Children from about three years up like a toy that answers them and goes somewhere by itself. A toy company wants a talking parrot robot for them. It should follow a line that the child draws with a black marker on white paper, record speech and say it back, answer a touch on the head, and light up at the eyes and beak. Wings and tail should be able to change their pose.

It is used indoors, on tables and floors with hair and crumbs about. Children will lean on it, push it along by force, and pull at whatever sticks out. It sells as a low-priced gift, and parents change the cells.

| Target or limit | Value |
|---|---|
| Yearly volume | 100,000 |
| Factory cost, without cells | at most 7 euros |
| Length x width x height, in any pose | at most 155 x 90 x 135 mm |
| Mass with cells | at most 240 g |
| Speed on a straight line, fresh cells | at least 90 mm/s |
| Line | 3 to 6 mm wide, bends down to 60 mm radius |
| Supply | 4.5 V, from cells sold in any shop |
| Average draw, sound on half the time | 1.8 W |
| Running time on one set of cells | 3 h |
| Pull on beak, crest, eyes, wing hubs and feet | 90 N |
| Force at the tip of a wing or tail, in its direction of motion | 30 N |
| Pushed along under a hand's weight | 30 N, drive unharmed |
| Cell access | only with a tool; the fastener can't get lost |
| Safety | EN 71-1, EN IEC 62115 |

**Design reasoning**

**What the brief asks of the drive and the cells**

At 1.8 W and 4.5 V the bird draws 0.4 A, so three hours take 1.2 Ah. Three AAA cells fall short of that at such a current. Three AA cells should manage it, and their 69 g fit the mass limit. They are the largest things inside, so they settle the layout.

The hard load case is a child who leans on the bird with 30 N and pushes. With its own 2 N, each tyre then carries 16 N.

**Cells upright, drive behind them**

Three AA cells side by side on the floor cover 44 x 51 mm. The base plate is 47 mm wide, so no room would remain between the wheels for gears. I stand the cells upright in a trefoil at 14.8 mm pitch, from the base up through the neck. The motors stand behind them, the speaker sits behind the chest, and the main board goes in the head.

The parrot comes to about 137 mm long with the tail lowered, 76 mm over the wing caps and 120 mm high.

**Steering with two wheels and two eyes on the paper**

One sensor can follow the edge of a line, but one wheel is then always stopped and the bird advances at half its wheel speed. Two sensors that straddle the line let both wheels run on the straight. They sit 10 mm apart, with 7.3 mm clear between their housings, 30 mm ahead of the axle and 2.1 mm above the paper. When one sees black, the motor on its side stops, and the bird turns about that wheel. The sensors close the loop, so the wheels need no encoders, which helps the cost.

**From 8,000 rpm to a walk**

The small brushed motors run at about 8,000 rpm. On 20 mm wheels, 90 mm/s needs 86 rpm. Four spur pairs of 9 into 24 teeth would give 51 to 1, but they need three compound gears a side and can be driven backward. A worm into 28 teeth, then 9 into 24, gives 74.7 to 1 in two stages, and the worm holds a stopped wheel. The speed is 8,000 / 74.7 x π x 20 / 60 = 112 mm/s.

- **Torque given:** 0.15 mN m x 74.7 x 0.5 = 5.6 mN m per wheel. I count on 4 mN m once the grease is old, which is 0.4 N at the tyre.
- **Torque needed:** the cells' centre lies 12.6 mm ahead of the axle and the skid 35.8 mm. If the whole bird balanced there, the skid would carry 0.67 N and drag with about 0.27 N at a friction of 0.4. In a turn this acts 41 mm from the stopped wheel, or 11 mN m. The driven wheel gives 0.4 N x 40.2 mm = 16 mN m.
- **Pushed by force:** the worm will not turn back, so the tyres must skid. At a friction of 0.8 a tyre pulls 13 N, which puts 21 N on a tooth of the last stage. With module 0.5 and 3.2 mm of face this is about 45 MPa, even though this stage is coarser than the worm's module 0.4. Acetal yields near 65 MPa, but PA6 that has taken up moisture from the room only near 45. The pinion so has no margin, and needs a stronger material or a coarser, wider stage. A slip clutch would relieve the teeth but costs parts on both sides.

Worm and axle gear are acetal, the compound gear between them PA6, all moulded. The compound gears turn on 1.5 mm pins, and the 2 mm axles run in greased plain bores of the moulded case. Under the 30 N hand the outer axle bore sees about 27 N on 2 x 2.2 mm, or 6 MPa, so ball bearings would be wasted money. The closed case keeps hair out.

**A skin split down the middle**

A front and a rear shell would leave eyes and wing hubs on the sides of the mould, each needing a slide. Left and right shells draw sideways, so these seats face the draw. The speaker slots open on to the seam and need no slide either. Walls are 1.7 mm ABS. Six screws enter from the right into blind posts on the left.

At 100,000 a year all the plastic pieces are injection moulded. The lamps can glow only through see-through magenta pieces. The model has plain magenta ABS, so a translucent grade must still be chosen.

**Parts a child will pull**

- The beak has two barbed arms trapped behind the face. Each arm is 2 x 7 mm; half of 90 N, acting 2 mm off its middle, gives about 23 MPa. ABS yields near 40 MPa.
- The crest's root is trapped in the seam.
- Each eye dome is screwed from inside. With 4.5 mm of full thread the ABS sees 90 / (π x 2.2 x 4.5) = 2.9 MPa.
- The wing caps are held by longer 2.9 x 13 mm screws, also from inside.

**Wings and tail set by hand**

Driven wings and tail would add motors, gears and leads. The cost aim rules them out. Each wing turns against one O-ring and the tail against two, with 1.5 mm cord squeezed to 1.2 mm, so they stay where they are put. A lug on the flank stops the wing at -5 and 30 degrees. With 30 N at the wing's tip, 41 mm out, the lug sees 83 N at 15 mm, or 16 MPa on its face.

**Power and leads**

The door carries two contacts and the bay's roof two more, all nickel-plated steel strip. Current leaves the door through a coil spring round its screw, so it doesn't depend on how tight the screw is. It then runs through the switch in the base to the board. Starting both motors takes 1 A, so the supply has a 2 A plug that fits no other socket. The motors, speaker, sensors and head leads use small 1 A connectors. No lead crosses a moving joint.

Motors, switch, speaker, microphone, the touch foil under the crown, sensors, lamps, connectors, screws, the door's nut, pins and O-rings are bought.

**Building and opening it**

The chassis is built first: the roof's contacts go in from below, sensor board, switch, axles, gears and motors drop in from above, and one cover closes the case with four screws. Eyes and wings go on each shell. The left shell lies in a nest and takes board, chassis, speaker, microphone, crest, tail and beak; all leads are plugged in before the right shell closes it. The feet screw on from below. Parents open only the cell door, whose screw has a thinned neck and stays in the door's thread.

**Check against the brief**

| Target | Verdict |
|---|---|
| 100,000 a year | met by moulded, stamped and bought parts |
| 7 euros | not costed; hand-set wings and tail, plain bores, no encoders and shells without side slides for slots and eyes serve it |
| Size | met: about 137 x 76 x 120 mm, of 155 x 90 x 135 mm allowed |
| 240 g | estimated at 195 g; to be weighed |
| 90 mm/s | met by calculation: 112 mm/s with fresh cells |
| Line and bends | width fits between the sensors; bends to be tested |
| 4.5 V | met with three AA cells |
| 1.8 W | 0.24 A motors, 0.055 A electronics, 0.024 A lamps and 0.075 A sound make 1.77 W; to be tested |
| 3 h | to be tested |
| 90 N pull | beak and eyes have margin on paper; all five places to be tested |
| 30 N at wing and tail | wing stop has margin on paper; tail to be tested |
| Push under 30 N | open: the PA6 pinion must be strengthened, then tested |
| Cell access | met: captive screw, which leaves the door only if it is also screwed out of the door's own thread |
| EN 71-1, EN IEC 62115 | to be tested |
| Speech, touch and lights | not shown: microphone, speaker, touch foil and lamps are in place, but the main board's circuit and the controller's program have yet to be worked out and tried, and a translucent magenta chosen |

Three more weak spots stay open. Without a clutch, a forced push also puts about 9 N along each motor shaft, which the worm's press fit must hold; its grip has to be worked out and measured. The last gear pair has little tooth overlap once its play is taken up, so the tolerances of its bores and centres must be added up. A wing pulled straight outward at its tip bends a skin that is 1.4 mm thick in places; I must work out its stress, and add ribs if it is too high.

design.py (build123d, millimetres) builds the pieces and their assembly, and ends with product, the parts list, where each made piece names the folder of its shop programs. Its other words: bodies: what moves as one, the first standing still; joins: how the copies of a body hold; joints: a tree, each at 0 in the pose drawn; holds_by: the pair that keeps a setting, or hand, or load; flexible: thin and springy; stops: copies that meet at the end of a range; couples: gears, screws, belts and cables; rolls: how it runs on the floor; cables: drawn only; order: each copy with the way it comes from, and how far; show: about six seconds of the product at work; along: threaded on before the wire is fixed; yearly: how many are made in a year; spec: the ratings, loads, sizes and flows of such a product; turn: leaves its place by turning; drives: what moves each axis. Part 1 of 3:

FILE: design.py
"""Talking parrot toy that follows a drawn line. It walks toward +x, and +y is its left."""

import math
from functools import cache

from build123d import *


WALL, LIP, LIP_H, PLAY = 1.7, 0.8, 1, 0.1
DRAFT = 0.6
TAPER = math.tan(math.radians(DRAFT))
LEAN = math.tan(math.radians(1.5))  # of the skin at the seam
SHUT_OFF = 5  # times the draft, on the edges of deep windows
BASE_Z, SOLE_Z, SHELL_FLOOR = 2, 1.8, 1.25
SCREW_D, SCREW_L, PILOT_D, CLEAR_D, WELL_D, POST_D = 2.2, 8, 1.75, 2.5, 4.6, 4.4

# Body, by rows: height, rump, chest, half width, place of the widest line, fullness behind and ahead
BODY = [(-1, -24.5, 25.5, 25.8, 1, 3.8, 4.4), (4, -28, 30, 27.5, 2, 3.4, 4), (9.5, -31.2, 35.2, 29.4, 3, 2.9, 4), (15, -33, 38.6, 31, 5, 2.6, 4.2),
        (21, -33.6, 39.9, 31.4, 6, 2.5, 4.5), (27, -33, 39.6, 30.4, 7, 2.4, 4.3), (33, -31.4, 38.6, 29, 8, 2.4, 3.9), (39, -28.4, 37.3, 27.2, 9, 2.3, 3.5),
        (45, -23.2, 35.9, 25.2, 10, 2.3, 3.2), (51, -16.6, 34.6, 23, 12, 2.3, 2.9), (57, -10.5, 33.4, 20.6, 13, 2.3, 2.7), (63, -5, 32.2, 17.6, 14, 2.3, 2.6),
        (68, 0, 31, 14.5, 15, 2.3, 2.5)]
CHEST_SWELL = 3.5
# Raised panels, by their half outlines (across, up) and their heights
CHEST_OUTER = [(7, 51.3), (14, 49.2), (17.6, 45.5), (19.3, 38), (21.5, 31), (24.4, 24), (19, 19), (8, 16.6)], 0.6
CHEST_INNER = [(5, 49), (10.5, 48), (14.6, 44.8), (16.4, 37.4), (18.8, 30), (21, 24.3), (15, 21), (6, 19.4)], 1.3
BACK_PANEL = [(8, 55.5), (10.6, 52), (11.2, 45), (13.4, 36), (18.2, 22), (19.6, 13), (19, 7.5), (12, 5.5)], 0.7
BACK_BORDER = [(9.6, 56.4), (12.9, 52.3), (14.2, 44.5), (16.4, 36), (20.4, 22), (21.8, 13), (21, 6.8), (13, 4.4)], 0.35
BACK_KNOB_AT, BACK_KNOB_D = (-25.6, 18, 33.5), 3.6
NECK_BAND_W, NECK_BAND_H = 1.1, 0.35
FLANK_PANEL = [(8.8, 20), (8.8, 11.7), (-6.6, 13.5), (-11, 20)], 0.4
BELT, BELT_W, BELT_DEPTH = [(35, 21.8), (29, 23.7), (21, 25.2), (10, 26.6)], 0.9, 0.35
CHEST_SLOTS, SLOT_W = [(41, 6.6), (36, 9.7)], 1.1  # height, half length
CHEST_RIBS, RIB_W = [(31.3, 9.8), (26.8, 7.6)], 1.5

# Head: its profile on the seam from the brow round the back, and where each point runs to on the eye's oval
HEAD = [(38.6, 118), (30, 119.8), (21.3, 119.1), (12.6, 116.5), (3.9, 112), (-4.2, 105.4), (-10.7, 97.2), (-14.8, 87.5), (-15.8, 77.3), (-13.8, 67.4), (-8.8, 59.4),
        (0, 54.5), (11, 52), (23, 51.8), (34, 53.9), (41.7, 58.3), (46.2, 65.3), (48.4, 74), (49.4, 84), (48.7, 94), (46.1, 103.6), (43.2, 112)]
HEAD_TURNS = [52, 68, 85, 103, 122, 141, 160, 179, 198, 217, 235, 252, 269, 286, 302, 317, 331, 346, 1, 15, 28, 40]
FACE = [(39.4, 124), (39.6, 117), (37.7, 111.5), (37.1, 106.5), (38.3, 99.5), (40.5, 93), (42.3, 85.5), (43.1, 76), (44, 69), (45.2, 63), (45.4, 54)]
# Screw wells of the right shell: place, and how far to the right of the seam post and well meet
WELLS = [(29.6, 112.7, 0), (37.3, 62.3, 0), (28.6, 17, -7)]
WELLS += [(-4.5, 66, 0), (-19.6, 40.2, 0), (-27.5, 24.5, 4)]  # at the nape, behind the wing and over the tail
WELL_FLOOR = 1.6

# Eye
EYE_AT, EYE_UP, EYE_BACK = (15, 21.2, 88.5), 11.5, 9.5
RING_A, RING_B, RING_LEAN, RING_SUNK, RING_H = 24, 20.7, 66, 0.7, 2.6
DOME_AT, DOME_D, DOME_H, DOME_SEAT, COLLAR_H, COLLAR_WALL = (2.6, 4.3), 33, 8.4, 0.7, 3.6, 1.1
CRESCENT = [(7.2, -11.5), (6, -16.2), (2.4, -17.8), (-1.9, -18.3), (-6.4, -17.3), (-10.6, -14.9), (-13.8, -11.5), (-15.4, -7.8), (-13, -3), (-3, -6)], 0.35
KEY_TURN, KEY_FROM, KEY_TO, KEY_W, KEY_END = 117, 14.3, 16.45, 2, -1  # keeps the dome from turning on its screw
EYE_WINDOW_R, EYE_WINDOW_D = 19, 11  # under the key; lets the lamp into the ring

# Beak: each half by its profile on the middle plane, its outline at the cheek, and its half width
UPPER = [(32, 116.8), (39.3, 116.7), (45.8, 115.7), (52.3, 112.4), (58.2, 106.6), (63.2, 98.6), (66.4, 91.2), (67.3, 85.8), (65.5, 81.9), (61.6, 82.4), (56.6, 82.8),
         (49, 82.2), (41, 81), (32, 83), (27, 100)]
UPPER_CHEEK = [(27, 100), (29.5, 101), (32, 101), (34, 100.2), (35.8, 98.6), (37.2, 96.3), (38.2, 93.5), (38.8, 90), (38.6, 86.8), (37.8, 85.4), (36.5, 84.8),
               (34.5, 84.3), (32, 84.2), (29, 86), (27, 94)]
LOWER = [(39, 88), (45.5, 86.5), (48.2, 82), (49.2, 79), (52.6, 76.9), (56, 76), (57.6, 73.8), (55.6, 70), (50.8, 66), (45, 63.6), (37, 63.3), (33, 75)]
LOWER_CHEEK = [(36.5, 86), (39, 85.6), (40.6, 84), (41.4, 82), (41.8, 80.2), (41.9, 78.5), (41.6, 77), (41, 75.5), (40, 74.2), (38.6, 73.6), (36.5, 74.2), (35, 79)]
UPPER_W, LOWER_W, BEAK_ROUND, BEAK_WALL, PALATE_Z = 20.7, 17.6, 0.62, 1.6, 85.8
SHIELD = [(3, 112.6), (5.4, 109), (6.2, 103), (6.4, 97), (4.6, 93.4), (2, 92.4)], 0.5
HOOK_Z, HOOK_H, HOOK_Y, HOOK_T, BARB = 92.5, 7, 16, 2, 2

# Crest
HORN = [(-6, 94.5), (-13, 93.4), (-18, 91.8), (-23.5, 91), (-29, 91.8), (-32.4, 93), (-34.5, 92), (-33.6, 88.9), (-29.6, 84.1), (-23.3, 80.6), (-15.5, 79.3), (-8, 79.8), (-4, 87)]
TUFT = [(-2, 101.5), (-8, 100.7), (-12.1, 100.1), (-15.4, 101.4), (-17.8, 101), (-17.8, 98.5), (-15.8, 95.6), (-12.6, 92.6), (-7, 90), (-2, 94)]
CREST_W, CREST_SLOPE = 3.5, 0.036  # half width over x = 0, and how it falls toward the tips
CREST_NECK, CREST_ROOT = 2.1, (81.5, 99)

# Wing, about its hub
HUB_AT, HUB_UP, WING_RANGE = (7.7, 27.2, 42.2), 13, (-5, 30)
WING = [(-0.4, 12.8), (-8.1, 11), (-12.7, 6.7), (-15.4, 1.6), (-19, 0.3), (-20.6, -2.1), (-18.2, -4.8), (-15.2, -7), (-20, -9.4), (-25.4, -11.6), (-27.5, -15.4),
        (-25.7, -17.9), (-21.2, -18.3), (-17.9, -19.1), (-23.7, -22.5), (-29.6, -24.9), (-30.7, -27.6), (-27, -31.6), (-22.2, -33.2), (-13.4, -33), (-3.4, -30.7),
        (5.6, -27), (12.2, -22.4), (14.4, -13.4), (14.2, -3.6), (11.9, 4.7), (7.3, 10.1)]
FEATHERS = [([(-7, 4), (-12, 2.4), (-15.2, -0.6), (-18, -1.9), (-16.4, -3.9), (-12, -5.2), (-6, -3)], (-11, -1.5), 3.7),
            ([(-3, -3), (-12, -7.4), (-19, -11), (-24, -13.2), (-25.2, -15.8), (-21, -16.4), (-14, -16.4), (-7, -13), (-2, -8)], (-12, -11.5), 4.2),
            ([(10.5, 2), (12.3, -6), (12.3, -14.5), (10.4, -21.2), (4.5, -25.3), (-4, -28.8), (-13.6, -31), (-21.8, -31.2), (-25.8, -29.8), (-27.8, -27), (-22.6, -24.2),
              (-15, -19.6), (-8, -14.6), (-2, -7.5), (3.5, 0)], (0, -20), 4.5)]  # outline, summit, height
WING_T, WING_HOLLOW, WING_RIM, SHOULDER_R, SHOULDER_H = 2.8, 1.4, 1.4, 11, 5
CAP_D, CAP_H, CAP_EDGE, CAP_RING_D = 16, 4.8, 2.6, 9.4
STEM_D, STEM_SUNK, STEM_TIP_D, STEM_FLATS, CAP_RIBS, HUB_D, PAD_GAP, HUB_INSIDE = 8.4, 3, 6.85, 5.8, 6, 12, 0.15, 5.3
WING_SCREW_D, WING_SCREW_L, WING_PILOT_D, WING_CLEAR_D = 2.9, 13, 2.3, 3.55
STOP_BELOW, STOP_W, STOP_H = (-17.5, -12.5), 2.5, 1.15
RING_CORD, RING_SQUEEZED = 1.5, 1.2  # friction rings of wings and tail

# Tail, by rows: distance from its pivot, ridge, ridge's edge, then across and up: the middle feather's foot, the side feather's shoulder and its hem
TAIL_AT, TAIL_RISE, TAIL_RANGE, LUG_R, LUG_W = (-31, 13.3), 43.5, (-20, 2), 8.3, 8.9
TAIL = [(-5, 4.7, 3.9, 4.4, 2.6, 4.6, 1.9, 4.8, -6), (3, 4.9, 3.9, 4.4, 2.5, 4.65, 1.8, 5, -6), (11, 6.1, 4.1, 4.9, 2.1, 6.2, 1.5, 7.2, -7.5),
        (19, 7.3, 4.9, 6, 1.8, 8.9, 1.3, 10.7, -9.5), (27, 8, 6, 7.3, 1.9, 11.9, 1.4, 14.5, -11.3), (35, 9.6, 7.2, 8.8, 2.4, 14.7, 1.9, 17.6, -13),
        (42, 12.9, 8.1, 10.2, 3.3, 17, 2.7, 20.1, -14), (48, 16.8, 8.9, 11.5, 4.4, 18.9, 3.7, 22.3, -15)]
TAIL_TRIM = [(-2, 22), (-2, 4.3), (-4.3, 2), (-4.3, -2), (-2, -4.3), (6.9, -4.6), (18.2, -7.5), (37, -12), (41.4, 0), (40.8, 3.9), (44.2, 5), (46.3, 12.5), (46.3, 22)]
TAIL_CORNERS = {7: 2.5, 8: 2, 10: 2, 11: 6}  # corner of the trim, and its radius
TAIL_WALL, TAIL_SLOT_W, LUG_GROOVE_R, GROOVE_W, GROOVE_DEPTH = 1.5, 6.4, 5.8, 0.9, 0.3
PEG_D, PEG_CORE_D, PEG_FROM, PEG_TO, PEG_BOSS_D = 5.4, 2.4, 4.9, 7.55, 8.4
TAIL_WEBS = [(0, 1.8, -3.8), (5.7, 1.2, -4.6)]  # distance from the pivot, thickness and foot

# Feet: each toe's middle, half length, half width, height and splay
TOES, TOE_Z = [(37.2, 15.4, 9.2, 5.9, 11.6, 0), (35.6, 24.5, 8.2, 5.7, 11.5, 10)], 3.3
HEEL, TOE_GROOVE_Z = (31, 22.6, 8, 3.8, 5, 8), 6.5
BAR_FRONT, BAR_W, BAR_TOP, SKID_X, SKID_R = 35, 19.5, 7, 34.5, 2.2
FEET_SCREW, FEET_SEAT, FEET_BOSS_H, EAR_T = (27.9, 15.2), 4.9, 6, 1.4
SENSOR_X, SENSOR_Y, SENSOR_BOARD, SENSOR_CORNER, SENSOR_LEGS, SENSOR_WINDOW = 29, 5, (5.4, 20.6), 0.6, (1.8, 3.4), (3.9, 5.4)
SENSOR_STUD, SENSOR_HOLE_D, SENSOR_PADS = 8.6, 1.6, [-2.7, -0.9, 0.9, 2.7]  # pads for the wires: right, lamps, plus and left

# Chassis and cell bay for three IEC LR6 cells (14.5 x 50.5 at most)
PLATE_TOP, PLATE_REAR, PLATE_FRONT, PLATE_W, NOSE_X, NOSE_W, THIN = 3.6, -24.2, 20.8, 23.6, 31.9, 11.5, 1.2
LEDGE_X, LEDGE_W, WHEEL_BOX_REAR, WHEEL_BOX_Y, WHEEL_BOX_TOP, BEARERS, FORK_Z = (-9, 13), 24.9, -13.1, 22.3, 9, (-7, 0.25, 7.5), 49.5
CELL_PITCH, CELL_L, REAR_CELL_X, BAY_R, BAY_TOP, BAY_DRAFT = 14.8, 50.3, 2.8, 7.45, 60, 0.8
CUSP_R, CUSP_FLARE = 6.4, 0.44  # the ribs between the cells: their crests from the bay's middle, and the slope of their flanks
CUSP = [(7, 8.5, 0.3), (9.5, 7, 0.3), (BAY_TOP + 1, CUSP_R, 0.8)]  # height, crest, and its width
POLE_MARKS, MARK_L, MARK_W = [(14, 20.2, "+"), (14, -20.2, "-"), (-6.5, 8.5, "+")], 3.4, 0.8  # the end of each cell that faces the door
FRONT_CELL_X = REAR_CELL_X + CELL_PITCH * math.cos(math.radians(30))
CELLS = [(FRONT_CELL_X, CELL_PITCH / 2), (FRONT_CELL_X, -CELL_PITCH / 2), (REAR_CELL_X, 0)]
BAY_MIDDLE = (2 * FRONT_CELL_X + REAR_CELL_X) / 3
DOOR_FACE, DOOR_Z, DOOR_T, DOOR_R, DOOR_PLAY, SKIRT_R, SKIRT_TOP = 2.3, 3.7, 1.4, 8.75, 0.2, 10.1, 7
DOOR_TOP = DOOR_Z + DOOR_T
DOOR_SCREW_X, DOOR_SCREW_D, DOOR_SCREW_L, NECK_D, NECK_L, NUT_Z, NUT_TOP, EAR_REAR, EAR_W = -9.7, 2.5, 10, 1.8, 6.5, 11.2, 13.6, -14.4, 9
TONGUE_W, TONGUE_T, TONGUE_ROOT, TONGUE_TIP = 4, 2.8, 23.2, 24.7
STRIP_T, STRIP_W, STRIP_R, EYE_W, EYE_HOLE, END_REACH = 0.3, 6.4, 2.5, 6, 2.9, 7.5
STUD_D, STUD_HOLE, STUD_HEAD, BRIDGE_STUD, END_STUD = 1.4, 1.5, (2.4, 0.5), 2, 5.8
# The contacts' legs: reach, width, height of the fold, length beyond it, and its angle. Each contact has two widths, so that it goes in one way only
TAG_LEG = 4.15, 2.4, 2.2, 3.4, 30
MINUS_LEGS = [(4.4, 3.2, 1.75, 5.5, 35), (4.4, 2.4, 1.75, 2.4, 90)]
BRIDGE_LEGS = [(CELL_PITCH / 2 + 4.4, width, 1.75, 2.4, 90) for width in (3.2, 2.4)]
LEG_BEND, LEG_SLOT, TAG_HOLE, TAG_HOLE_DOWN, WAIST_W, WAIST_L, PLATE_CORNER = 0.6, 1, 1, 1.3, 3.4, 5.4, 0.8
TAG_X = DOOR_SCREW_X - TAG_LEG[0]
SPRING_D, SPRING_WIRE, SPRING_FREE = 5.5, 0.5, 7.3
SPRING_L = BAY_TOP - DOOR_TOP - 2 * STRIP_T - CELL_L
TAG_Z = DOOR_TOP + STRIP_T + SPRING_L
SWITCH_X, SWITCH_Z, SWITCH_W, PLUNGER_D, PLUNGER_IN = -18.9, 8.6, 5.8, 2.4, 2.6
BUTTON_D, BUTTON_TIP_D, BUTTON_TIP_L, BUTTON_Z, BUTTON_H, BUTTON_TRAVEL = 5.2, 4.2, 3, 0.8, 5.8, 1.5
DISH_D, DISH_DEPTH = 8.4, 0.7  # lets a finger press the button past its catch

# Drive: a worm into 28 teeth, then 9 into 24, in all 74.7 to 1. The last stage is coarser, so that a pushed bird's tyres skid before a tooth gives
MODULE, WORM_WHEEL_TEETH, WORM_D, WORM_L, WORM_THINNED, BACKLASH = 0.4, 28, 4, 7, 0.04, 0.08
SPUR_MODULE, PINION_TEETH, GEAR_TEETH, PINION_SHIFT, GEAR_SHIFT, SPUR_CENTRES = 0.5, 9, 24, 0.3, -0.15, 8.35
WHEEL_D, RIM_D, TYRE_W, WHEEL_W, WHEEL_Y, BEAD_W, BEAD_H, TYRE_STRETCH = 20, 17, 3.2, 4, 17.7, 1.2, 0.4, 0.2
TYRE_Y = WHEEL_Y + WHEEL_W - TYRE_W
AXLE_X, AXLE_Z, AXLE_D, AXLE_L, AXLE_Y, AXLE_CHAMFER, AXLE_GRIP = -1.3, WHEEL_D / 2, 2, 12, 9.6, 0.3, 0.03
PIN_X, PIN_D, PIN_L, PIN_Y = AXLE_X - SPUR_CENTRES, 1.5, 12, 4.4
WORM_X, WORM_Y = PIN_X - (MODULE * WORM_WHEEL_TEETH + WORM_D) / 2 - 0.05, 8.5
IDLER_Y, IDLER_L, WORM_WHEEL_W, GEAR_Y, GEAR_W, GEAR_L, GEAR_PIT = 7.2, 7.8, 2.6, 11.6, 3.2, 3.4, 0.5
THRUST_D, THRUST_H, THRUST_PLAY = 6, 0.3, 0.15  # a hub on the worm wheel keeps its teeth off the wall
RECESS_H, RECESS_DEPTH = 2.4, 0.3  # in that wall, above and below the pin; it clears the hub's gate
GEAR_ROOM = 0.55  # between the axle gear and its inner wall, so that the wheel's hub meets the case first
RELIEF_X, RELIEF_W, RELIEF_Z = (PIN_X + 4, PIN_X + 5.7), 1.5, 6.3  # a step in the bay's skirt, where the worm wheel passes
MOTOR_D, MOTOR_FLATS, MOTOR_L, MOTOR_Z, SHAFT_D, SHAFT_L, TERMINAL_Y, CRADLE_H, CRUSH = 12, 10, 15, 16.5, 1, 9.5, 3.8, 3, 0.15
ROOF_Z, SLEEVE_TOP = MOTOR_Z + CRADLE_H + 0.3, MOTOR_Z + MOTOR_L + 0.3
CASE_REAR, CASE_FRONT, CASE_W, BEARING_Y, CASE_EAR_T, CASE_WIRE_X = -24, 8, 17, (15.2, 17.4), 2.4, -8
CASE_SCREWS = [(-16.8, 19.4), (12.2, 19.6)]  # behind and ahead of each wheel

# Electrics
SPEAKER_D, SPEAKER_RIM, SPEAKER_X, SPEAKER_Z = 27, 2.4, 32.4, 35
MIC_D, MIC_L, MIC_X, MIC_Z, SLEEVE_D, SPOUT_D, SPOUT_L, SPOUT_BORE = 6, 2.7, -11, 72.5, 8, 3.6, 4.6, 2
BOARD_AT, BOARD_SIZE, BOARD_T, BOARD_CORNER = (15.5, 4, 85), (39, 34), 1, 5
BOARD_HOLES, BOARD_HOLE_D = [(-15.5, -12.5), (16, 13)], 2.4
LAMPS = {"left": (-9.4, -9.4), "right": (-4.6, -9.4), "beak": (12.5, 7.8)}  # the first two face the windows under the eyes
SOCKETS = {"cells": (1.3, -13.2, 2), "left motor": (7.5, -14.2, 2), "right motor": (13.5, -14.2, 2), "speaker": (16.2, -2, 2), "sensors": (15, 2.7, 4), "head": (-15.3, -1.5, 3)}
SOCKET_PITCH, SOCKET_H, LEAD_PITCH, WIRE_D, LEAD_BEND = 1.25, 5.7, 2.54, 0.8, 3.6
SUPPLY_PITCH, SUPPLY_H = 2, 8  # the cells' plug is a JST PH, which fits no other socket
FOIL_X, FOIL_Y, FOIL_T = (8, 25), (1.5, 9.5), 0.1

EYE = Pos(EYE_AT) * Rot(EYE_UP, 0, 0) * Rot(0, 0, EYE_BACK)
DOME_IN_RING = Pos(DOME_AT[0], 0, DOME_AT[1]) * Rot(0, KEY_TURN, 0)
DOME = EYE * DOME_IN_RING
HUB = Pos(HUB_AT) * Rot(HUB_UP, 0, 0)
TAIL_PLACE = Pos(TAIL_AT[0], 0, TAIL_AT[1]) * Rot(0, TAIL_RISE, 0)
BOARD = Pos(BOARD_AT) * Rot(90, 0, 0)
ON_Y = Rot(-90, 0, 0)  # lays a piece's z along +y
UP = (Align.CENTER, Align.CENTER, Align.MIN)
CUT, KEEP = Mode.SUBTRACT, Mode.INTERSECT


def side(y):
    """The sketch plane (x, z) at y."""
    return Plane.XZ.offset(-y)


def cone(at, way, d, length, end=None):
    """A round boss or pin that starts at d and narrows by the draft, or runs to the diameter end."""
    end = d - 2 * TAPER * length if end is None else end
    plane = Plane(at, z_dir=way)
    return Solid.make_cylinder(d / 2, length, plane) if end == d else Solid.make_cone(d / 2, end / 2, length, plane)


def rib(xs, zs, y0, y1, way=1):
    """A block along y that is xs by zs at y0, and narrows (1) or widens (-1) by the draft."""
    def frame(y, d):
        return Wire.make_polygon([(xs[0] + d, y, zs[0] + d), (xs[1] - d, y, zs[0] + d), (xs[1] - d, y, zs[1] - d), (xs[0] + d, y, zs[1] - d)])
    return Solid.make_loft([frame(y0, 0), frame(y1, way * TAPER * abs(y1 - y0))], ruled=True)


def pad(xs, ys, z0, z1, way=1):
    """The same along z."""
    def frame(z, d):
        return Wire.make_polygon([(xs[0] + d, ys[0] + d, z), (xs[1] - d, ys[0] + d, z), (xs[1] - d, ys[1] - d, z), (xs[0] + d, ys[1] - d, z)])
    return Solid.make_loft([frame(z0, 0), frame(z1, way * TAPER * abs(z1 - z0))], ruled=True)


def about(middle, size):
    return middle - size / 2, middle + size / 2


def oval(a, b, lean, turn):
    c, s, t = math.cos(math.radians(lean)), math.sin(math.radians(lean)), math.radians(turn - lean)
    return a * math.cos(t) * c - b * math.sin(t) * s, a * math.cos(t) * s + b * math.sin(t) * c


def outward(points):
    """The outward normal at each point of a closed outline."""
    hand = math.copysign(1, sum(a[0] * b[1] - a[1] * b[0] for a, b in zip(points, points[1:] + points[:1])))
    steps = [(b[0] - a[0], b[1] - a[1]) for a, b in zip(points[-1:] + points, points[1:] + points[:1])]
    return [(hand * dz / math.hypot(dx, dz), -hand * dx / math.hypot(dx, dz)) for dx, dz in steps]


def grown(points, by):
    return [(x + by * u, z + by * v) for (x, z), (u, v) in zip(points, outward(points))]


def loop(points):
    return Wire([Edge.make_spline([Vector(p) for p in points], periodic=True, parameters=list(range(len(points) + 1)))])


def lifted(points, y):
    return [(x, y, z) for x, z in points]


def slab(points, y0, y1, grow=0.0):
    """A smooth outline drawn along y; at y1 it has grown by so much."""
    if grow:
        return Solid.make_loft([loop(lifted(points, y0)), loop(lifted(grown(points, grow), y1))], ruled=True)
    return Solid.extrude(Face(loop(lifted(points, y0))), (0, y1 - y0, 0))


def pillow(rim, crown, roundness, foot=0.0, grow=0.0, sunk=None):
    """A smooth solid along y, from the outline rim (x, z) at foot to the flat outline crown (x, y, z). grow moves its skin out, sunk its crown in."""
    def bend(t):
        return 0.03 * t + 0.97 * (1 - math.sqrt(1 - (roundness * t) ** 2)) / (1 - math.sqrt(1 - roundness ** 2))
    a, b, c = (Vector(crown[k * len(crown) // 3]) for k in range(3))
    normal, drop, wires = (b - a).cross(c - a), -grow if sunk is None else sunk, []
    for step in range(8):
        t = math.sin(step / 7 * math.asin(roundness)) / roundness
        shares = [t * (1 - drop / (y - foot)) for _, y, _ in crown]
        ring = [(x + (p[0] - x) * bend(s), z + (p[2] - z) * bend(s)) for (x, z), p, s in zip(rim, crown, shares)]
        points = []
        for (x, z), (u, v), r, p, s in zip(ring, outward(ring), rim, crown, shares):
            slope = ((p[0] - r[0]) * u + (p[2] - r[1]) * v) * (bend(s) - bend(s - 0.01)) * 100 / (p[1] - foot)
            x, z = x + u * grow * math.hypot(1, slope), z + v * grow * math.hypot(1, slope)
            top = a.Y - ((x - a.X) * normal.X + (z - a.Z) * normal.Z) / normal.Y - drop
            points.append((x, foot + t * (top - foot), z))
        wires.append(loop(points))
    return Solid.make_loft(wires)


def panel(half, x0, x1):
    """A prism along x on a smooth outline, given by its left half."""
    return Solid.extrude(Face(loop([(x0, y, z) for y, z in half] + [(x0, -y, z) for y, z in half[::-1]])), (x1 - x0, 0, 0))


def left_of_seam():
    return Solid.make_box(240, 80, 240, Plane((-120, 0, -80)))


# The skin


@cache
def trunk(grow=0.0):
    """The left half of the body; it runs a little past the seam."""
    wires, foot = [], -1.6 if grow <= -WALL else -0.3
    for k, (z, _, _, _, widest, behind, ahead) in enumerate(BODY):
        below, above = BODY[max(k - 1, 0)], BODY[min(k + 1, len(BODY) - 1)]
        rump, chest, half = (BODY[k][i] + way * grow * math.hypot(1, (above[i] - below[i]) / (above[0] - below[0])) for i, way in ((1, -1), (2, 1), (3, 1)))
        points = []
        for turn in range(0, 181, 15):
            c, s = math.cos(math.radians(turn)), math.sin(math.radians(turn))
            n, reach, swell = (ahead, chest - widest, CHEST_SWELL) if turn < 90 else (behind, widest - rump, 0)
            r = (abs(c) ** n + abs(s) ** n) ** (-1 / n)
            points.append(Vector(widest + (reach - LEAN * half * r * s - swell * (r * s) ** 2) * r * c, foot + (half - foot) * r * s, z))
        ways = [Vector(-LEAN, way, 0) * half * math.radians(15) for way in (1, -1)]
        flank = Edge.make_spline(points, ways, parameters=list(range(len(points))), scale=False)
        wires.append(Wire([flank, Edge.make_line(points[-1], points[0])]))
    return Solid.make_loft(wires)


def eye_oval(grow, turns=range(0, 360, 30)):
    return [oval(RING_A + grow, RING_B + grow, RING_LEAN, turn) for turn in turns]


def eye_axis():
    return (EYE * Pos(0, 1, 0)).position - EYE.position


@cache
def skull(grow=0.0):
    """The left half of the head, from the seam out to the flat that takes the eye."""
    crown = [tuple((EYE * Pos(p)).position) for p in lifted(eye_oval(0.9, HEAD_TURNS), 0)]
    return pillow(HEAD, crown, 0.7, -1.6 if grow <= -WALL else -0.3, grow, (RING_SUNK - grow) / eye_axis().Y if grow else 0)


def ahead_of_face(shift=0.0, draft=0.0):
    """All that lies in front of the face, on which the beak sits."""
    edge = Edge.make_spline([(x + shift + 5 * draft, -5, z) for x, z in FACE])
    rest = Wire.make_polygon([edge @ 1, (90, -5, FACE[-1][1]), (90, -5, FACE[0][1]), edge @ 0], close=False)
    return Solid.extrude(Face(Wire([edge, *rest.edges()])), (-50 * draft, 50, 0))


def above_base(z, lean=1):
    return Solid.extrude(Face(Wire.make_polygon([(-60, -5, z - 5 * lean * TAPER), (-60, 60, z + 60 * lean * TAPER), (-60, 60, 140), (-60, -5, 140)])), (140, 0, 0))


def lug(grow, y0):
    return cone((TAIL_AT[0], y0, TAIL_AT[1]), (0, 1, 0), 2 * (LUG_R + grow), LUG_W + grow - y0, 2 * (LUG_R + grow) - 0.4)


def base_plan(grow=0.0):
    """Outline of the chassis plate, which fills the opening in the base."""
    half = [(PLATE_REAR - 0.2 - grow, 0), (PLATE_REAR + 0.2 - grow, PLATE_W + grow), (16.5 + grow / 2, PLATE_W + grow), (PLATE_FRONT + grow, BAR_W + grow / 2)]
    with BuildSketch() as plan:
        Polygon(*half[::-1], *[(x, -y) for x, y in half[1:]], align=None)
        fillet(plan.vertices().filter_by(lambda v: v.X < 0 and abs(v.Y) > 1), 13 + grow)
    return plan.sketch


def seam_outline(grow):
    """The shell's section on the seam, grown by so much."""
    cuts = [Face.make_rect(400, 400, Plane.XZ) & s for s in (trunk(grow), skull(grow), lug(grow, -1), ahead_of_face(grow))]
    return (cuts[0] + (cuts[1] - cuts[3]) + cuts[2]) & Face.make_rect(200, 200, Plane.XZ.shift_origin((0, 0, 100 + PLATE_TOP + 1)))


def tail_point(along, up, tilt):
    p = (TAIL_PLACE * Rot(0, tilt, 0) * Pos(-along, 0, up)).position
    return p.X, p.Z


@cache
def shell_skin():
    """The left half of the bird, solid, with all that the cavity shapes."""
    with BuildPart() as skin:
        add(trunk())
        for (outline, height), x0, x1 in ((CHEST_OUTER, 20, 50), (CHEST_INNER, 21, 50), (BACK_BORDER, -41, -3), (BACK_PANEL, -40, -4)):
            add(trunk(height) & panel(outline, x0, x1))
        outline, height = FLANK_PANEL
        add(trunk(height) & Solid.extrude(Face(Wire.make_polygon(lifted(outline, 25))), (0, 10, 0)))
        belt = lifted([(x, z + BELT_W / 2) for x, z in BELT] + [(x, z - BELT_W / 2) for x, z in BELT[::-1]], CHEST_OUTER[0][5][0] + 0.4)
        add(Solid.extrude(Face(Wire.make_polygon(belt)), (0, 10, 0)) - trunk(-BELT_DEPTH), mode=CUT)
        for z, half in CHEST_RIBS:  # shallow grooves that run out on the curve of the chest
            x = max(p.X for p, _ in trunk(CHEST_INNER[1]).find_intersection_points(Axis((0, half, z), (1, 0, 0))))
            add(rib((x + 0.15, x + 5), about(z, RIB_W), -1, 14, -1), mode=CUT)
        knob = cone(Vector(BACK_KNOB_AT) - Vector(0, 7, 0), (0, 1, 0), BACK_KNOB_D, 7)
        add(knob.fillet(1.4, [knob.edges().sort_by(Axis.Y)[-1]]))
        add(trunk(NECK_BAND_H) & skull(NECK_BAND_W))
        add(skull() - ahead_of_face(0, TAPER))
        drum = lug(0, -0.3)
        groove = Solid.make_torus(LUG_GROOVE_R, GROOVE_W / 2, Plane((TAIL_AT[0], LUG_W + GROOVE_W / 2 - GROOVE_DEPTH, TAIL_AT[1]), z_dir=(0, 1, 0)))
        add(drum.fillet(1.6, [drum.edges().sort_by(Axis.Y)[-1]]) - groove)
        add(above_base(BASE_Z) & left_of_seam(), mode=KEEP)
        # Eye: the ring's seat, the hole of the dome's screw and the lamp's window
        add(EYE * Solid.make_loft([loop(lifted(eye_oval(PLAY), -RING_SUNK)), loop(lifted(eye_oval(PLAY + 0.4), RING_SUNK))]), mode=CUT)
        floor = -RING_SUNK - WALL / 2
        for place, d in ((DOME * Pos(0, floor, 0), CLEAR_D + 0.3), (DOME * Pos(EYE_WINDOW_R, floor, 0), EYE_WINDOW_D)):
            add(cone(place.position - Vector(0, 3, 0), (0, 1, 0), d, 6, d + 0.15), mode=CUT)
        # Shoulder: the pad with the keyed seat of the cap's stem, and the lug that limits the wing
        add(HUB * cone((0, -3.2, 0), (0, 1, 0), HUB_D + 2.6, 3.2 - PAD_GAP, HUB_D + 0.2))
        seat = cone((0, -PAD_GAP - STEM_SUNK, 0), (0, 1, 0), STEM_TIP_D + 0.15, STEM_SUNK + 1, STEM_D + 0.6)
        add(HUB * (seat & rib(about(0, STEM_FLATS + PLAY), (-6, 6), -PAD_GAP - STEM_SUNK - 1, 2, -1)), mode=CUT)
        add(cone((HUB * Pos(0, (-PAD_GAP - STEM_SUNK - HUB_INSIDE) / 2, 0)).position - Vector(0, 3, 0), (0, 1, 0), WING_CLEAR_D, 5, WING_CLEAR_D + 0.1), mode=CUT)
        low, high = STOP_BELOW
        add(HUB * Solid.extrude(Face(Wire.make_polygon([(-STOP_W / 2, y, z) for y, z in ((-1.4, low), (STOP_H, low), (STOP_H, high), (-1.4, high + 0.7))])), (STOP_W, 0, 0)))
    return skin.part


@cache
def shell_room():
    """The room inside the left half, with the openings on the seam and the ribs that both shells have."""
    with BuildPart() as room:
        add(trunk(-WALL))
        add(skull(-WALL) - ahead_of_face(-WALL, TAPER))
        add(lug(-WALL, -1.6))
        add(above_base(BASE_Z + SHELL_FLOOR), mode=KEEP)
        # Openings: base, feet, speaker slots, beak, crest, microphone, tail
        opening = base_plan(0.15).face() & Face.make_rect(100, 40, Plane((0, 18.4, 0)))
        add(Solid.extrude(opening.face().moved(Pos(0, 0, PLATE_TOP + PLAY)), (0, 0, -4)) & above_base(BASE_Z - 1.3, SHUT_OFF))
        add(rib((PLATE_FRONT - 0.4, 39), (BASE_Z - 1.5, BAR_TOP + 0.85), -1.6, BAR_W + 0.2))
        with BuildSketch(Plane.XY.offset(BAR_TOP)):
            SlotCenterPoint((FEET_SCREW[0], FEET_SCREW[1] / 2 + 1), FEET_SCREW, POST_D + 0.6)
        extrude(amount=FEET_BOSS_H)
        for z, half in CHEST_SLOTS:
            add(rib((33, 43), about(z, SLOT_W + 0.15), -1.6, half))
        add(rib((32, 46), about(HOOK_Z, HOOK_H + 2.3), -1.6, HOOK_Y + HOOK_T + PLAY, SHUT_OFF))
        add(rib((-19, -5), (CREST_ROOT[0] - PLAY - 0.05, CREST_ROOT[1] + PLAY + 0.05), -1.6, CREST_NECK + PLAY))
        add(cone((MIC_X - 7, 0, MIC_Z), (1, 0, 0), SPOUT_D + 0.1, 6, SPOUT_D + 0.1))
        down, up = TAIL_RANGE
        with BuildSketch(side(-1.6)):
            Polygon(TAIL_AT, tail_point(2, 4.95, up), tail_point(14, 6.6, up), tail_point(15, -6.75, down), tail_point(6.9, -4.7, down), tail_point(2, -4.2, down), align=None)
        extrude(amount=TAIL_SLOT_W + 1.6, dir=(0, 1, 0), taper=DRAFT)
        add(rib(about(TAIL_AT[0] - 0.5, 2.2), (TAIL_AT[1] + 7, TAIL_AT[1] + 10), -1.6, TAIL_SLOT_W - 0.5))  # blunts the slot's upper edge
        # Socket of the tail's peg, and the seat of the wing screw's head
        socket = PEG_FROM + RING_SQUEEZED
        at = (TAIL_AT[0], socket, TAIL_AT[1])
        add(cone(at, (0, 1, 0), PEG_BOSS_D, 18, PEG_BOSS_D + 0.4) - cone(at, (0, 1, 0), PEG_D, 18), mode=CUT)
        add(cone((TAIL_AT[0], socket - 1, TAIL_AT[1]), (0, 1, 0), PEG_D + 0.22, PEG_TO - socket + 1.25))
        add(HUB * cone((0, -HUB_INSIDE, 0), (0, 1, 0), STEM_D, HUB_INSIDE - 1.5, HUB_D + 0.8), mode=CUT)
        # Ribs that stand on the wheel's box, and the fork that steadies the cell bay
        for x in BEARERS:
            add(rib(about(x, 1.4), (WHEEL_BOX_TOP + 0.15, WHEEL_BOX_TOP + 6), WHEEL_BOX_Y + PLAY, 32, -1), mode=CUT)
        fork = bay_r(FORK_Z) + THIN + 2 * PLAY
        add(rib(about(FRONT_CELL_X, 2 * fork + 2.4), about(FORK_Z, 1.4), 10.5, 28, -1) - lobes(fork, FORK_Z - 2, FORK_Z + 2, fork)[0], mode=CUT)
        # Ribs that take the speaker's rim, and those of the microphone's sleeve
        seat = cone((SPEAKER_X + PLAY, 0, SPEAKER_Z), (-1, 0, 0), SPEAKER_D + 0.2, SPEAKER_RIM + 2 * PLAY, SPEAKER_D + 0.2)
        for z in about(SPEAKER_Z, 18):
            add(rib((SPEAKER_X - SPEAKER_RIM - 1.8, 42), about(z, 1.4), 7.5, 29, -1) - seat, mode=CUT)
        seat = cone((MIC_X - 1.05, 0, MIC_Z), (1, 0, 0), SLEEVE_D, MIC_L + 1.1, SLEEVE_D)
        add(rib((-17, MIC_X + MIC_L + 1.3), about(MIC_Z, THIN), SPOUT_D / 2 + 1.1, 22, -1) - seat, mode=CUT)
        add(rib(about(MIC_X + 1, THIN), about(MIC_Z, SLEEVE_D + 2.6), 1.3, 22, -1) - seat, mode=CUT)
    return room.part


def board_holes():
    return [(BOARD * Pos(x, y)).position for x, y in BOARD_HOLES]


def post(x, y, z):
    """A screw post that starts at y and runs left into the wall; its pilot hole is cored down to the wall."""
    length = 32 - y
    return cone((x, y, z), (0, 1, 0), POST_D, length, POST_D + 2 * TAPER * length) - cone((x, y, z), (0, 1, 0), PILOT_D, length)


def wells():
    """The screw wells of the right shell with their holes, drawn on the left."""
    return [cone((x, offset + WELL_FLOOR, z), (0, 1, 0), WELL_D, 40, WELL_D + 80 * TAPER) + cone((x, offset - 0.5, z), (0, 1, 0), CLEAR_D, 3, CLEAR_D) for x, z, offset in WELLS]


def shell_halves(right):
    """The solid and the hollow of a shell, both drawn on the left."""
    across_seam = [(x, z, -abs(offset), WELL_D + 2.6 if right else 6) for x, z, offset in WELLS if (offset < 0 if right else offset > 0)]
    with BuildPart() as solid:
        add(shell_skin())
        add([rib(about(x, size), about(z, size), y - 1, 0, 0) for x, z, y, size in across_seam])
        if right:
            add(wells(), mode=CUT)
        else:
            extrude(seam_outline(LIP - WALL), LIP_H, dir=(0, -1, 0))
    with BuildPart() as hollow:
        add(shell_room())
        add([rib(about(x, size + 0.6), about(z, size + 0.6), y - 2, 0, 0) for x, z, y, size in across_seam])
        if right:
            add([Solid.extrude(f.moved(Pos(0, -1, 0)), (0, 1 + LIP_H + PLAY, 0)) for f in seam_outline(LIP + PLAY - WALL).faces()])
            for x, z, offset in WELLS:
                add(cone((x, offset, z), (0, 1, 0), WELL_D + 2.2, 40, WELL_D + 2.2 + 80 * TAPER), mode=CUT)
        else:
            for x, z, offset in WELLS:
                add(post(x, -offset, z), mode=CUT)
            for p in board_holes():
                add(post(*p), mode=CUT)
            x, z, offset = WELLS[2]  # a gusset ties the post in the chest to the wall ahead of it
            add(rib((x + PILOT_D, 42), about(z, 1.1), 3 - offset, 30, -1), mode=CUT)
    return solid.part, hollow.part


def make_left_shell():
    solid, hollow = shell_halves(False)
    with BuildPart() as shell:
        add(solid)
        add(hollow, mode=CUT)
    return shell.part


def make_right_shell():
    solid, hollow = shell_halves(True)
    with BuildPart() as shell:
        add(solid)
        add(hollow, mode=CUT)
        mirror(about=Plane.XZ, mode=Mode.REPLACE)
    return shell.part


# Beak, crest, eyes, wings, tail and feet


def upper_beak(grow=0.0):
    return pillow(UPPER, lifted(UPPER_CHEEK, UPPER_W), BEAK_ROUND, -0.3, grow)


def hook_zone(y0, y1):
    return rib((30, 46), about(HOOK_Z, HOOK_H), y0, y1, 0)


@cache
def beak_solid():
    """The left half of the beak, solid, with the hook that catches behind the face."""
    with BuildPart() as beak:
        add(upper_beak())
        add(upper_beak(SHIELD[1]) & panel(SHIELD[0], 45, 75))
        add(pillow(LOWER, lifted(LOWER_CHEEK, LOWER_W), BEAK_ROUND, -0.3))
        add(ahead_of_face(PLAY) & left_of_seam(), mode=KEEP)
        barb = ahead_of_face(-WALL - 2) - ahead_of_face(-WALL - 0.35)
        add((hook_zone(HOOK_Y, HOOK_Y + HOOK_T) & ahead_of_face(-WALL - 2)) - ahead_of_face(1))
        add(hook_zone(HOOK_Y, HOOK_Y + HOOK_T + BARB) & barb)
    return beak.part


@cache
def beak_room():
    """The left half of the hollow, which draws out backward."""
    rim = UPPER[:7] + [(67.6, 84), (66, 77), (56, 74), (44, 74), (31, 78), (25, 100)]
    cheek = [(22, 99), (27, 101)] + UPPER_CHEEK[2:7] + [(38.8, 89), (38, 84), (35, 81), (29, 80), (23, 83), (20, 92)]
    palate = Solid.extrude(Face(Wire.make_polygon([(20, -3, PALATE_Z - 1.4), (20, 25, PALATE_Z + 0.6), (20, 25, 125), (20, -3, 125)])), (55, 0, 0.7))
    throat = [(36, 83), (43, 82.4), (46.8, 77.8), (51, 75.3), (54.4, 74.2), (54.4, 71.6), (50.4, 67.9), (45, 65.6), (37, 64.6), (32, 73)]
    with BuildPart() as room:
        add(pillow(rim, lifted(cheek, UPPER_W), BEAK_ROUND, -0.6, -BEAK_WALL) & palate)
        add(pillow(throat, lifted([(37 + (x - 43) * 0.3, 77 + (z - 74) * 0.35) for x, z in throat], LOWER_W - BEAK_WALL), BEAK_ROUND, -0.6))
        add(ahead_of_face(-1) & left_of_seam(), mode=KEEP)
        add(rib((20, 60), about(HOOK_Z, HOOK_H), HOOK_Y, 25, 0), mode=CUT)
    return room.part


def make_beak():
    with BuildPart() as beak:
        add(beak_solid())
        add(beak_room(), mode=CUT)
        mirror(about=Plane.XZ)
    return beak.part


def crest_cores():
    """The two pockets that core the crest from its root."""
    def core(mouth, tip, x):
        return Solid.make_loft([Wire.make_polygon([(at, -w, z0), (at, w, z0), (at, w, z1), (at, -w, z1)]) for at, w, (z0, z1) in ((0, 1.15, mouth), (x, 0.7, tip))], ruled=True)
    return [core((82.6, 91.5), (84, 88.6), -25.5), core((94.6, 97.9), (95.4, 97.6), -13)]


def make_crest():
    with BuildPart() as crest:
        for outline, w in ((HORN, CREST_W), (TUFT, CREST_W - 0.4)):
            add(pillow(outline, [(x, w + CREST_SLOPE * x, z) for x, z in grown(outline, -0.7)], 0.95, -0.1))
        add(slab(grown(HEAD, PLAY), -1, 5, 0.1), mode=CUT)
        root = rib((-20, 0), CREST_ROOT, -0.1, CREST_W + 0.2) - slab(grown(HEAD, -WALL - 2), -1, 5, 0.15)
        neck = rib((-21, 1), (70, 110), -1, CREST_NECK, 0) & slab(grown(HEAD, 0.5), -2, 5)
        add(root & (neck + slab(grown(HEAD, -WALL - 0.3), -1.5, 5, -0.45)))
        add(left_of_seam(), mode=KEEP)
        mirror(about=Plane.XZ)
        add(crest_cores(), mode=CUT)
    return crest.part


def circle_points(r, at=(0, 0)):
    return [(at[0] + r * math.cos(math.radians(turn)), at[1] + r * math.sin(math.radians(turn))) for turn in range(0, 360, 30)]


def eye_ring_hollow():
    return slab(eye_oval(-2.6), -1, 0.3) - cone((DOME_AT[0], -2, DOME_AT[1]), (0, 1, 0), DOME_D + 4.2, 4, DOME_D + 4.2)


@cache
def make_left_eye_ring():
    bore = DOME_D + 2 * PLAY
    with BuildPart() as ring:
        swell, (outline, height) = pillow(eye_oval(0), lifted(circle_points(bore / 2 + COLLAR_WALL + 0.25, DOME_AT), RING_H), 0.8, -RING_SUNK), CRESCENT
        add(swell)
        add(swell.moved(Pos(0, height, 0)) & slab(outline, 0, COLLAR_H, -0.3))
        add(cone((DOME_AT[0], 1, DOME_AT[1]), (0, 1, 0), bore + 2 * COLLAR_WALL + 0.1, COLLAR_H - 1))
        add(cone((DOME_AT[0], DOME_SEAT, DOME_AT[1]), (0, 1, 0), bore, 4, bore + 0.1), mode=CUT)
        fillet(ring.edges().group_by(Axis.Y)[-1], 0.4)
        add(cone((DOME_AT[0], -1, DOME_AT[1]), (0, 1, 0), DOME_D - 6, 3, DOME_D - 5.9), mode=CUT)
        add(DOME_IN_RING * rib((KEY_FROM - 2, KEY_TO + 0.13), about(0, KEY_W + 2 * PLAY), -1, DOME_SEAT + 0.1, 0), mode=CUT)
        add(eye_ring_hollow(), mode=CUT)
    return ring.part


def make_right_eye_ring():
    with BuildPart() as ring:
        add(make_left_eye_ring())
        mirror(about=Plane.XZ, mode=Mode.REPLACE)
    return ring.part


def make_eye_dome():
    r, top, wall = DOME_D / 2, COLLAR_H + DOME_H, 1.5
    sphere = (r * r + DOME_H ** 2) / (2 * DOME_H)
    centre = Plane((0, 0, top - sphere), x_dir=(0, 0, -1), z_dir=(1, 0, 0))
    with BuildPart() as dome:
        add(cone((0, 0, DOME_SEAT), (0, 0, 1), DOME_D, top))
        add(Solid.make_sphere(sphere, centre), mode=KEEP)
        add(cone((0, 0, DOME_SEAT), (0, 0, 1), DOME_D - 2 * wall, top) & Solid.make_sphere(sphere - wall, centre), mode=CUT)
        add(cone((0, 0, top - 1), (0, 0, -1), POST_D + 0.3, top - 1 + RING_SUNK))  # screw post, which stands on the shell
        add(cone((0, 0, -RING_SUNK), (0, 0, 1), PILOT_D, top + RING_SUNK - wall), mode=CUT)
        add(pad((KEY_FROM, r - wall / 2), about(0, KEY_W), DOME_SEAT, COLLAR_H + 0.8, -1))
        add(pad((KEY_FROM, KEY_TO), about(0, KEY_W), KEY_END, DOME_SEAT, 0))
    return dome.part

@cache
def make_left_wing():
    with BuildPart() as wing:
        add(pillow(WING, lifted(grown(WING, -0.9), WING_T), 0.95))
        for outline, (u, v), height in FEATHERS:
            add(pillow(outline, [(u + (x - u) * 0.45, height, v + (z - v) * 0.45) for x, z in outline], 0.9, WING_T - 0.7))
        add(pillow(circle_points(SHOULDER_R), lifted(circle_points(CAP_D / 2 + 0.3), SHOULDER_H), 0.9, WING_T - 0.6))
        # Underside: hollow, hub and the two stops
        add(slab(grown(WING, -WING_RIM), -1, WING_HOLLOW), mode=CUT)
        add(cone((0, 0, 0), (0, 1, 0), CAP_D - 0.5, SHOULDER_H - 1.7, CAP_D - 1), mode=CUT)
        add(cone((0, RING_SQUEEZED - PAD_GAP, 0), (0, 1, 0), HUB_D - 0.1, 3, HUB_D))
        add(cone((0, 0, 0), (0, 1, 0), STEM_D + 0.32, 6), mode=CUT)
        for turn, beside in zip(WING_RANGE, (-STOP_W, STOP_W)):
            add(Rot(0, -turn, 0) * rib(about(beside, STOP_W), STOP_BELOW, 0.1, WING_HOLLOW + 0.1, 0))
    return wing.part


def make_right_wing():
    with BuildPart() as wing:
        add(make_left_wing())
        mirror(about=Plane.XZ, mode=Mode.REPLACE)
    return wing.part


def make_wing_cap():
    top, rim, tip = SHOULDER_H + CAP_H, SHOULDER_H, -PAD_GAP - STEM_SUNK
    with BuildPart() as cap:
        add(cone((0, 0, rim), (0, 0, 1), CAP_D, top - rim, CAP_D - 0.2))
        fillet(cap.edges().sort_by(Axis.Z)[-1], CAP_EDGE)
        with Locations((0, 0, top + 0.2)):
            Torus(CAP_RING_D / 2, 0.55, mode=CUT)
        room = cone((0, 0, SHOULDER_H), (0, 0, 1), CAP_D - 3, CAP_H - 1.7, CAP_D - 3.2)
        add(room.fillet(1.2, [room.edges().sort_by(Axis.Z)[-1]]), mode=CUT)
        # The wing runs on the rim, which ribs tie to the stem; the stem's flats keep the cap from being unscrewed
        add([Rot(0, 0, 360 / CAP_RIBS * k) * pad((STEM_D / 2 - 0.5, CAP_D / 2 - 1), about(0, 1), rim + 0.3, top - 1.3, -1) for k in range(CAP_RIBS)])
        add(cone((0, 0, -PAD_GAP), (0, 0, 1), STEM_D - 0.05, top - 1, STEM_D + 0.12))
        add(cone((0, 0, tip), (0, 0, 1), STEM_TIP_D, STEM_SUNK, STEM_D - 0.05) & pad(about(0, STEM_FLATS), (-6, 6), tip, 0, 0))
        add(cone((0, 0, tip), (0, 0, 1), WING_PILOT_D, top - tip - 1.55), mode=CUT)
    return cap.part


def tail_fan(wall):
    """The left half of the fan, filled down from its ridge; with a wall, the room under it."""
    wires = []
    for along, ridge, edge, foot_y, foot_z, shoulder_y, shoulder_z, hem_y, hem_z in TAIL:
        def at(y, z, across, down):
            return Vector(-along, y - wall * across, z - wall * down)
        top, bend = at(-0.3, ridge, 0.2, 1), at(edge, ridge - 0.04 * edge, 0.65, 1)
        foot, shoulder, hem = at(foot_y, foot_z, 0.95, 0.6), at(shoulder_y, shoulder_z, 0.9, 0.7), at(hem_y, hem_z, 0.88, 0.2)
        rest = [hem, Vector(-along, hem.Y + 1.5, -34 - wall), Vector(-along, top.Y, -34 - wall), top]
        wires.append(Wire([Edge.make_bezier(top, bend, bend, foot), Edge.make_bezier(foot, shoulder, shoulder, hem), *map(Edge.make_line, rest, rest[1:])]))
    return Solid.make_loft(wires)


@cache
def tail_solid():
    with BuildPart() as tail:
        with BuildSketch(side(0)) as trim:
            corners = [(-along, up) for along, up in TAIL_TRIM]
            Polygon(*corners, align=None)
            for k, r in TAIL_CORNERS.items():
                fillet(trim.vertices().sort_by_distance((*corners[k], 0))[0], r)
        extrude(amount=25, dir=(0, 1, 0))
        add(tail_fan(0), mode=KEEP)
        add(cone((0, PEG_FROM - 1.3, 0), (0, 1, 0), PEG_BOSS_D - 0.4, 1.3))  # peg and its collar
        add(cone((0, PEG_FROM, 0), (0, 1, 0), PEG_D + 0.04, PEG_TO - PEG_FROM))
        add(cone((0, PEG_TO, 0), (0, -1, 0), PEG_CORE_D, PEG_TO - PEG_FROM), mode=CUT)
    return tail.part


def tail_room():
    """The room under the fan, less two webs: one bears the friction rings' squeeze between the pegs, the other meets the lower stop."""
    return tail_fan(TAIL_WALL) - [pad(about(-along, thick), (-2, PEG_FROM), foot, 6, -1) for along, thick, foot in TAIL_WEBS]


def make_tail():
    with BuildPart() as tail:
        add(tail_solid())
        add(tail_room(), mode=CUT)
        mirror(about=Plane.XZ)
    return tail.part


def toe(x, y, a, b, height, splay, foot=0.0):
    rim = [oval(a, b, 0, turn) for turn in range(0, 360, 30)]
    return Pos(x, y, TOE_Z) * Rot(0, 0, splay) * Rot(90, 0, 0) * pillow(rim, [(0.2 * u + 0.12 * a, height, 0.2 * v) for u, v in rim], 0.97, foot)


def toe_grooves(x, y, a, b, height, splay):
    """One groove runs across a toe's summit, and one from there down its front."""
    summit, half = 0.12 * a, GROOVE_W / 2
    across, along = pad(about(summit, GROOVE_W), (-b, b), TOE_GROOVE_Z, 20, -3), pad((summit, a + 1), (-half, half), TOE_GROOVE_Z + 2, 20, -3)
    return Pos(x, y) * Rot(0, 0, splay) * (across + along) - toe(x, y, a - GROOVE_DEPTH, b - GROOVE_DEPTH, height - GROOVE_DEPTH, splay)


def make_feet():
    """Both feet on one bar, which goes round the chassis' nose and carries the skid. Its ends reach back under the chassis' ears, well behind their screws."""
    rear = PLATE_FRONT + 0.6  # leaves room for the gate's stub
    with BuildPart() as feet:
        add([toe(*sizes) - toe_grooves(*sizes) for sizes in TOES])
        add(toe(*HEEL))
        add(trunk(0.3), mode=CUT)
        with BuildSketch(Plane.XY.offset(SOLE_Z)):
            Polygon((rear, -1), (BAR_FRONT, -1), (BAR_FRONT - 0.8, BAR_W), (rear, BAR_W), align=None)
        extrude(amount=BAR_TOP - SOLE_Z, taper=DRAFT)
        # Hollows, the room of the chassis, and the screw's well
        for x, y, a, b, height, splay in TOES:
            add(toe(x + 1, y, a - 2.6, b - 2.1, height - 1.7, splay, SOLE_Z - TOE_Z - 0.5) - trunk(1.8), mode=CUT)
        add(cone((*CELLS[0], 0), (0, 0, 1), 2 * SKIRT_R + 0.3, 10, 2 * SKIRT_R + 0.5), mode=CUT)
        add(pad((rear - 1, NOSE_X + 0.2), (-2, NOSE_W + 0.2), 0, 10, -1), mode=CUT)
        add(cone((*FEET_SCREW, 0), (0, 0, 1), WELL_D + 0.1, FEET_SEAT), mode=CUT)
        add(cone((*FEET_SCREW, 0), (0, 0, 1), CLEAR_D, 10, CLEAR_D), mode=CUT)
        add(cone((rear + 2.2, BAR_W - 2.4, 0), (0, 0, 1), 2, FEET_SEAT), mode=CUT)
        add(left_of_seam(), mode=KEEP)
        mirror(about=Plane.XZ)
        add(cone((SKID_X, 0, SKID_R), (0, 0, 1), 2 * SKID_R, BAR_TOP - SKID_R))
        add(Solid.make_sphere(SKID_R, Plane((SKID_X, 0, SKID_R)), angle2=0))
    return feet.part


# Chassis, cell bay and gear case


def lobes(r, z0, z1, end=None):
    return [cone((x, y, z0), (0, 0, 1), 2 * r, z1 - z0, end and 2 * end) for x, y in CELLS]


def bay_r(z):
    return BAY_R + (BAY_TOP - z) * math.tan(math.radians(BAY_DRAFT))


def between(a, b, z, turn=0):
    """The place midway between two cells, with its x toward the second."""
    return Pos((a[0] + b[0]) / 2, (a[1] + b[1]) / 2, z) * Rot(0, 0, turn + math.degrees(math.atan2(b[1] - a[1], b[0] - a[0])))


DOOR_BRIDGE, PLUS_STRIP = between(CELLS[0], CELLS[1], DOOR_TOP), Pos(*CELLS[2], DOOR_TOP)
TOP_BRIDGE, MINUS_PLATE = between(CELLS[1], CELLS[2], BAY_TOP - STRIP_T), Pos(*CELLS[0], BAY_TOP - STRIP_T)
SENSORS = Pos(SENSOR_X, 0, PLATE_TOP)
BOTH_WAYS = [Rot(0, 0, 0), Rot(0, 0, 180)]


def studs(place, apart, staked, grip=STRIP_T):
    """The two studs of a contact or board, with their heads staked over or as moulded."""
    head_d, head_h = STUD_HEAD
    length = grip + head_h * (1 if staked else (head_d / STUD_D) ** 2)
    made = [cone((x, 0, -0.2), (0, 0, 1), STUD_D, length + 0.2, STUD_D) for x in (-apart, apart)]
    made += [cone((x, 0, grip), (0, 0, 1), head_d, head_h, head_d) for x in (-apart, apart) if staked]
    return [place * s for s in made]


def door_plan(grow):
    with BuildSketch() as plan:
        with Locations(*CELLS):
            Circle(DOOR_R + grow)
        with Locations((EAR_REAR / 2, 0)):
            RectangleRounded(-EAR_REAR + 2 * grow, EAR_W + 2 * grow, 2 + grow)
    return plan.sketch


def case_plan(inset):
    with BuildSketch() as plan:
        with Locations(((CASE_REAR + CASE_FRONT) / 2, 0)):
            Rectangle(CASE_FRONT - CASE_REAR - 2 * inset, 2 * (CASE_W - inset))
        fillet(plan.vertices().group_by(Axis.X)[0], 4 - inset)
    return plan.sketch


def bearing_blocks(z, way):
    """The three walls that carry the left axle and gear pin, from the split line to z."""
    xs, (inner, outer), face = (PIN_X - 2.4, AXLE_X + 2.4), BEARING_Y, IDLER_Y - THRUST_H - THRUST_PLAY
    recess = pad(about(PIN_X, THRUST_D), about(face, 2 * RECESS_DEPTH), AXLE_Z, AXLE_Z + way * RECESS_H, 0)
    return [pad(xs, (inner, CASE_W - 0.6), AXLE_Z, z, -1), pad(xs, (CASE_W - 0.8, outer), AXLE_Z, z, way), pad(about(AXLE_X, 4), (GEAR_Y - 1.6, GEAR_Y - GEAR_ROOM), AXLE_Z, z, -1),
            pad(about(PIN_X, 3.8), (PIN_Y + PLAY if way > 0 else PIN_Y - 1.2, face), AXLE_Z, z, -1) - recess]


def bearing_bores():
    return [cone((AXLE_X, AXLE_Y, AXLE_Z), (0, 1, 0), AXLE_D + 0.08, AXLE_L, AXLE_D + 0.08), cone((PIN_X, PIN_Y - PLAY, AXLE_Z), (0, 1, 0), PIN_D + 0.04, PIN_L + 2 * PLAY, PIN_D + 0.04)]


def gear_pit():
    return pad(about(AXLE_X, 6), (GEAR_Y - GEAR_ROOM + 0.1, BEARING_Y[0] - 0.1), PLATE_TOP - GEAR_PIT, PLATE_TOP, 0)


def cradle():
    """The left motor stands on two ribs and is pushed forward between two cheeks, which set its worm to the gear pin."""
    top, inner, outer = MOTOR_Z + CRADLE_H, SWITCH_W / 2 + 0.2, WORM_Y + 3.5
    ribs = [pad(about(WORM_X, 6.4), (inner, inner + 1.1), MOTOR_Z, AXLE_Z, -1), pad(about(WORM_X, 6.4), (outer, outer + THIN), MOTOR_Z, PLATE_TOP, -1)]
    cheeks = [pad((WORM_X + 2.9, WORM_X + 4.9), (inner - 0.9, inner + 1.1), top, AXLE_Z, -1), pad((WORM_X + 0.6, WORM_X + 3.2), (outer + 0.6, CASE_W - THIN - 0.4), top, PLATE_TOP, -1)]
    can = Solid.extrude(motor_plan(0.02).face().moved(Pos(WORM_X, WORM_Y, MOTOR_Z)), (0, 0, MOTOR_L))
    return [*ribs, *(cheek - can for cheek in cheeks), pad((WORM_X + 0.7, WORM_X + 3.1), (outer + 1, CASE_W - 0.5), AXLE_Z, PLATE_TOP, -1)]


def cusp():
    """A rib that runs in between two cells, on +x of the bay's middle, with a ramp at the mouth."""
    def section(z, crest, width):
        root = width / 2 + 3 * CUSP_FLARE
        return Wire.make_polygon([(crest, -width / 2, z), (crest + 3, -root, z), (crest + 3, root, z), (crest, width / 2, z)])
    return Solid.make_loft([section(*row) for row in CUSP], ruled=True)


def roof_slots():
    """The slots for the legs of the two upper contacts, flared to lead them in."""
    def frame(reach, width, z, more):
        return Wire.make_rect(LEG_SLOT + more, width + 2 * PLAY + more, Plane((reach, 0, z)))
    return [place * way * Solid.make_loft([frame(reach, width, STRIP_T, 1.2), frame(reach, width, STRIP_T + THIN / 2, 0), frame(reach, width, STRIP_T + THIN, 0)], ruled=True)
            for place, legs in ((MINUS_PLATE, MINUS_LEGS), (TOP_BRIDGE, BRIDGE_LEGS)) for way, (reach, width, *_) in zip(BOTH_WAYS, legs)]
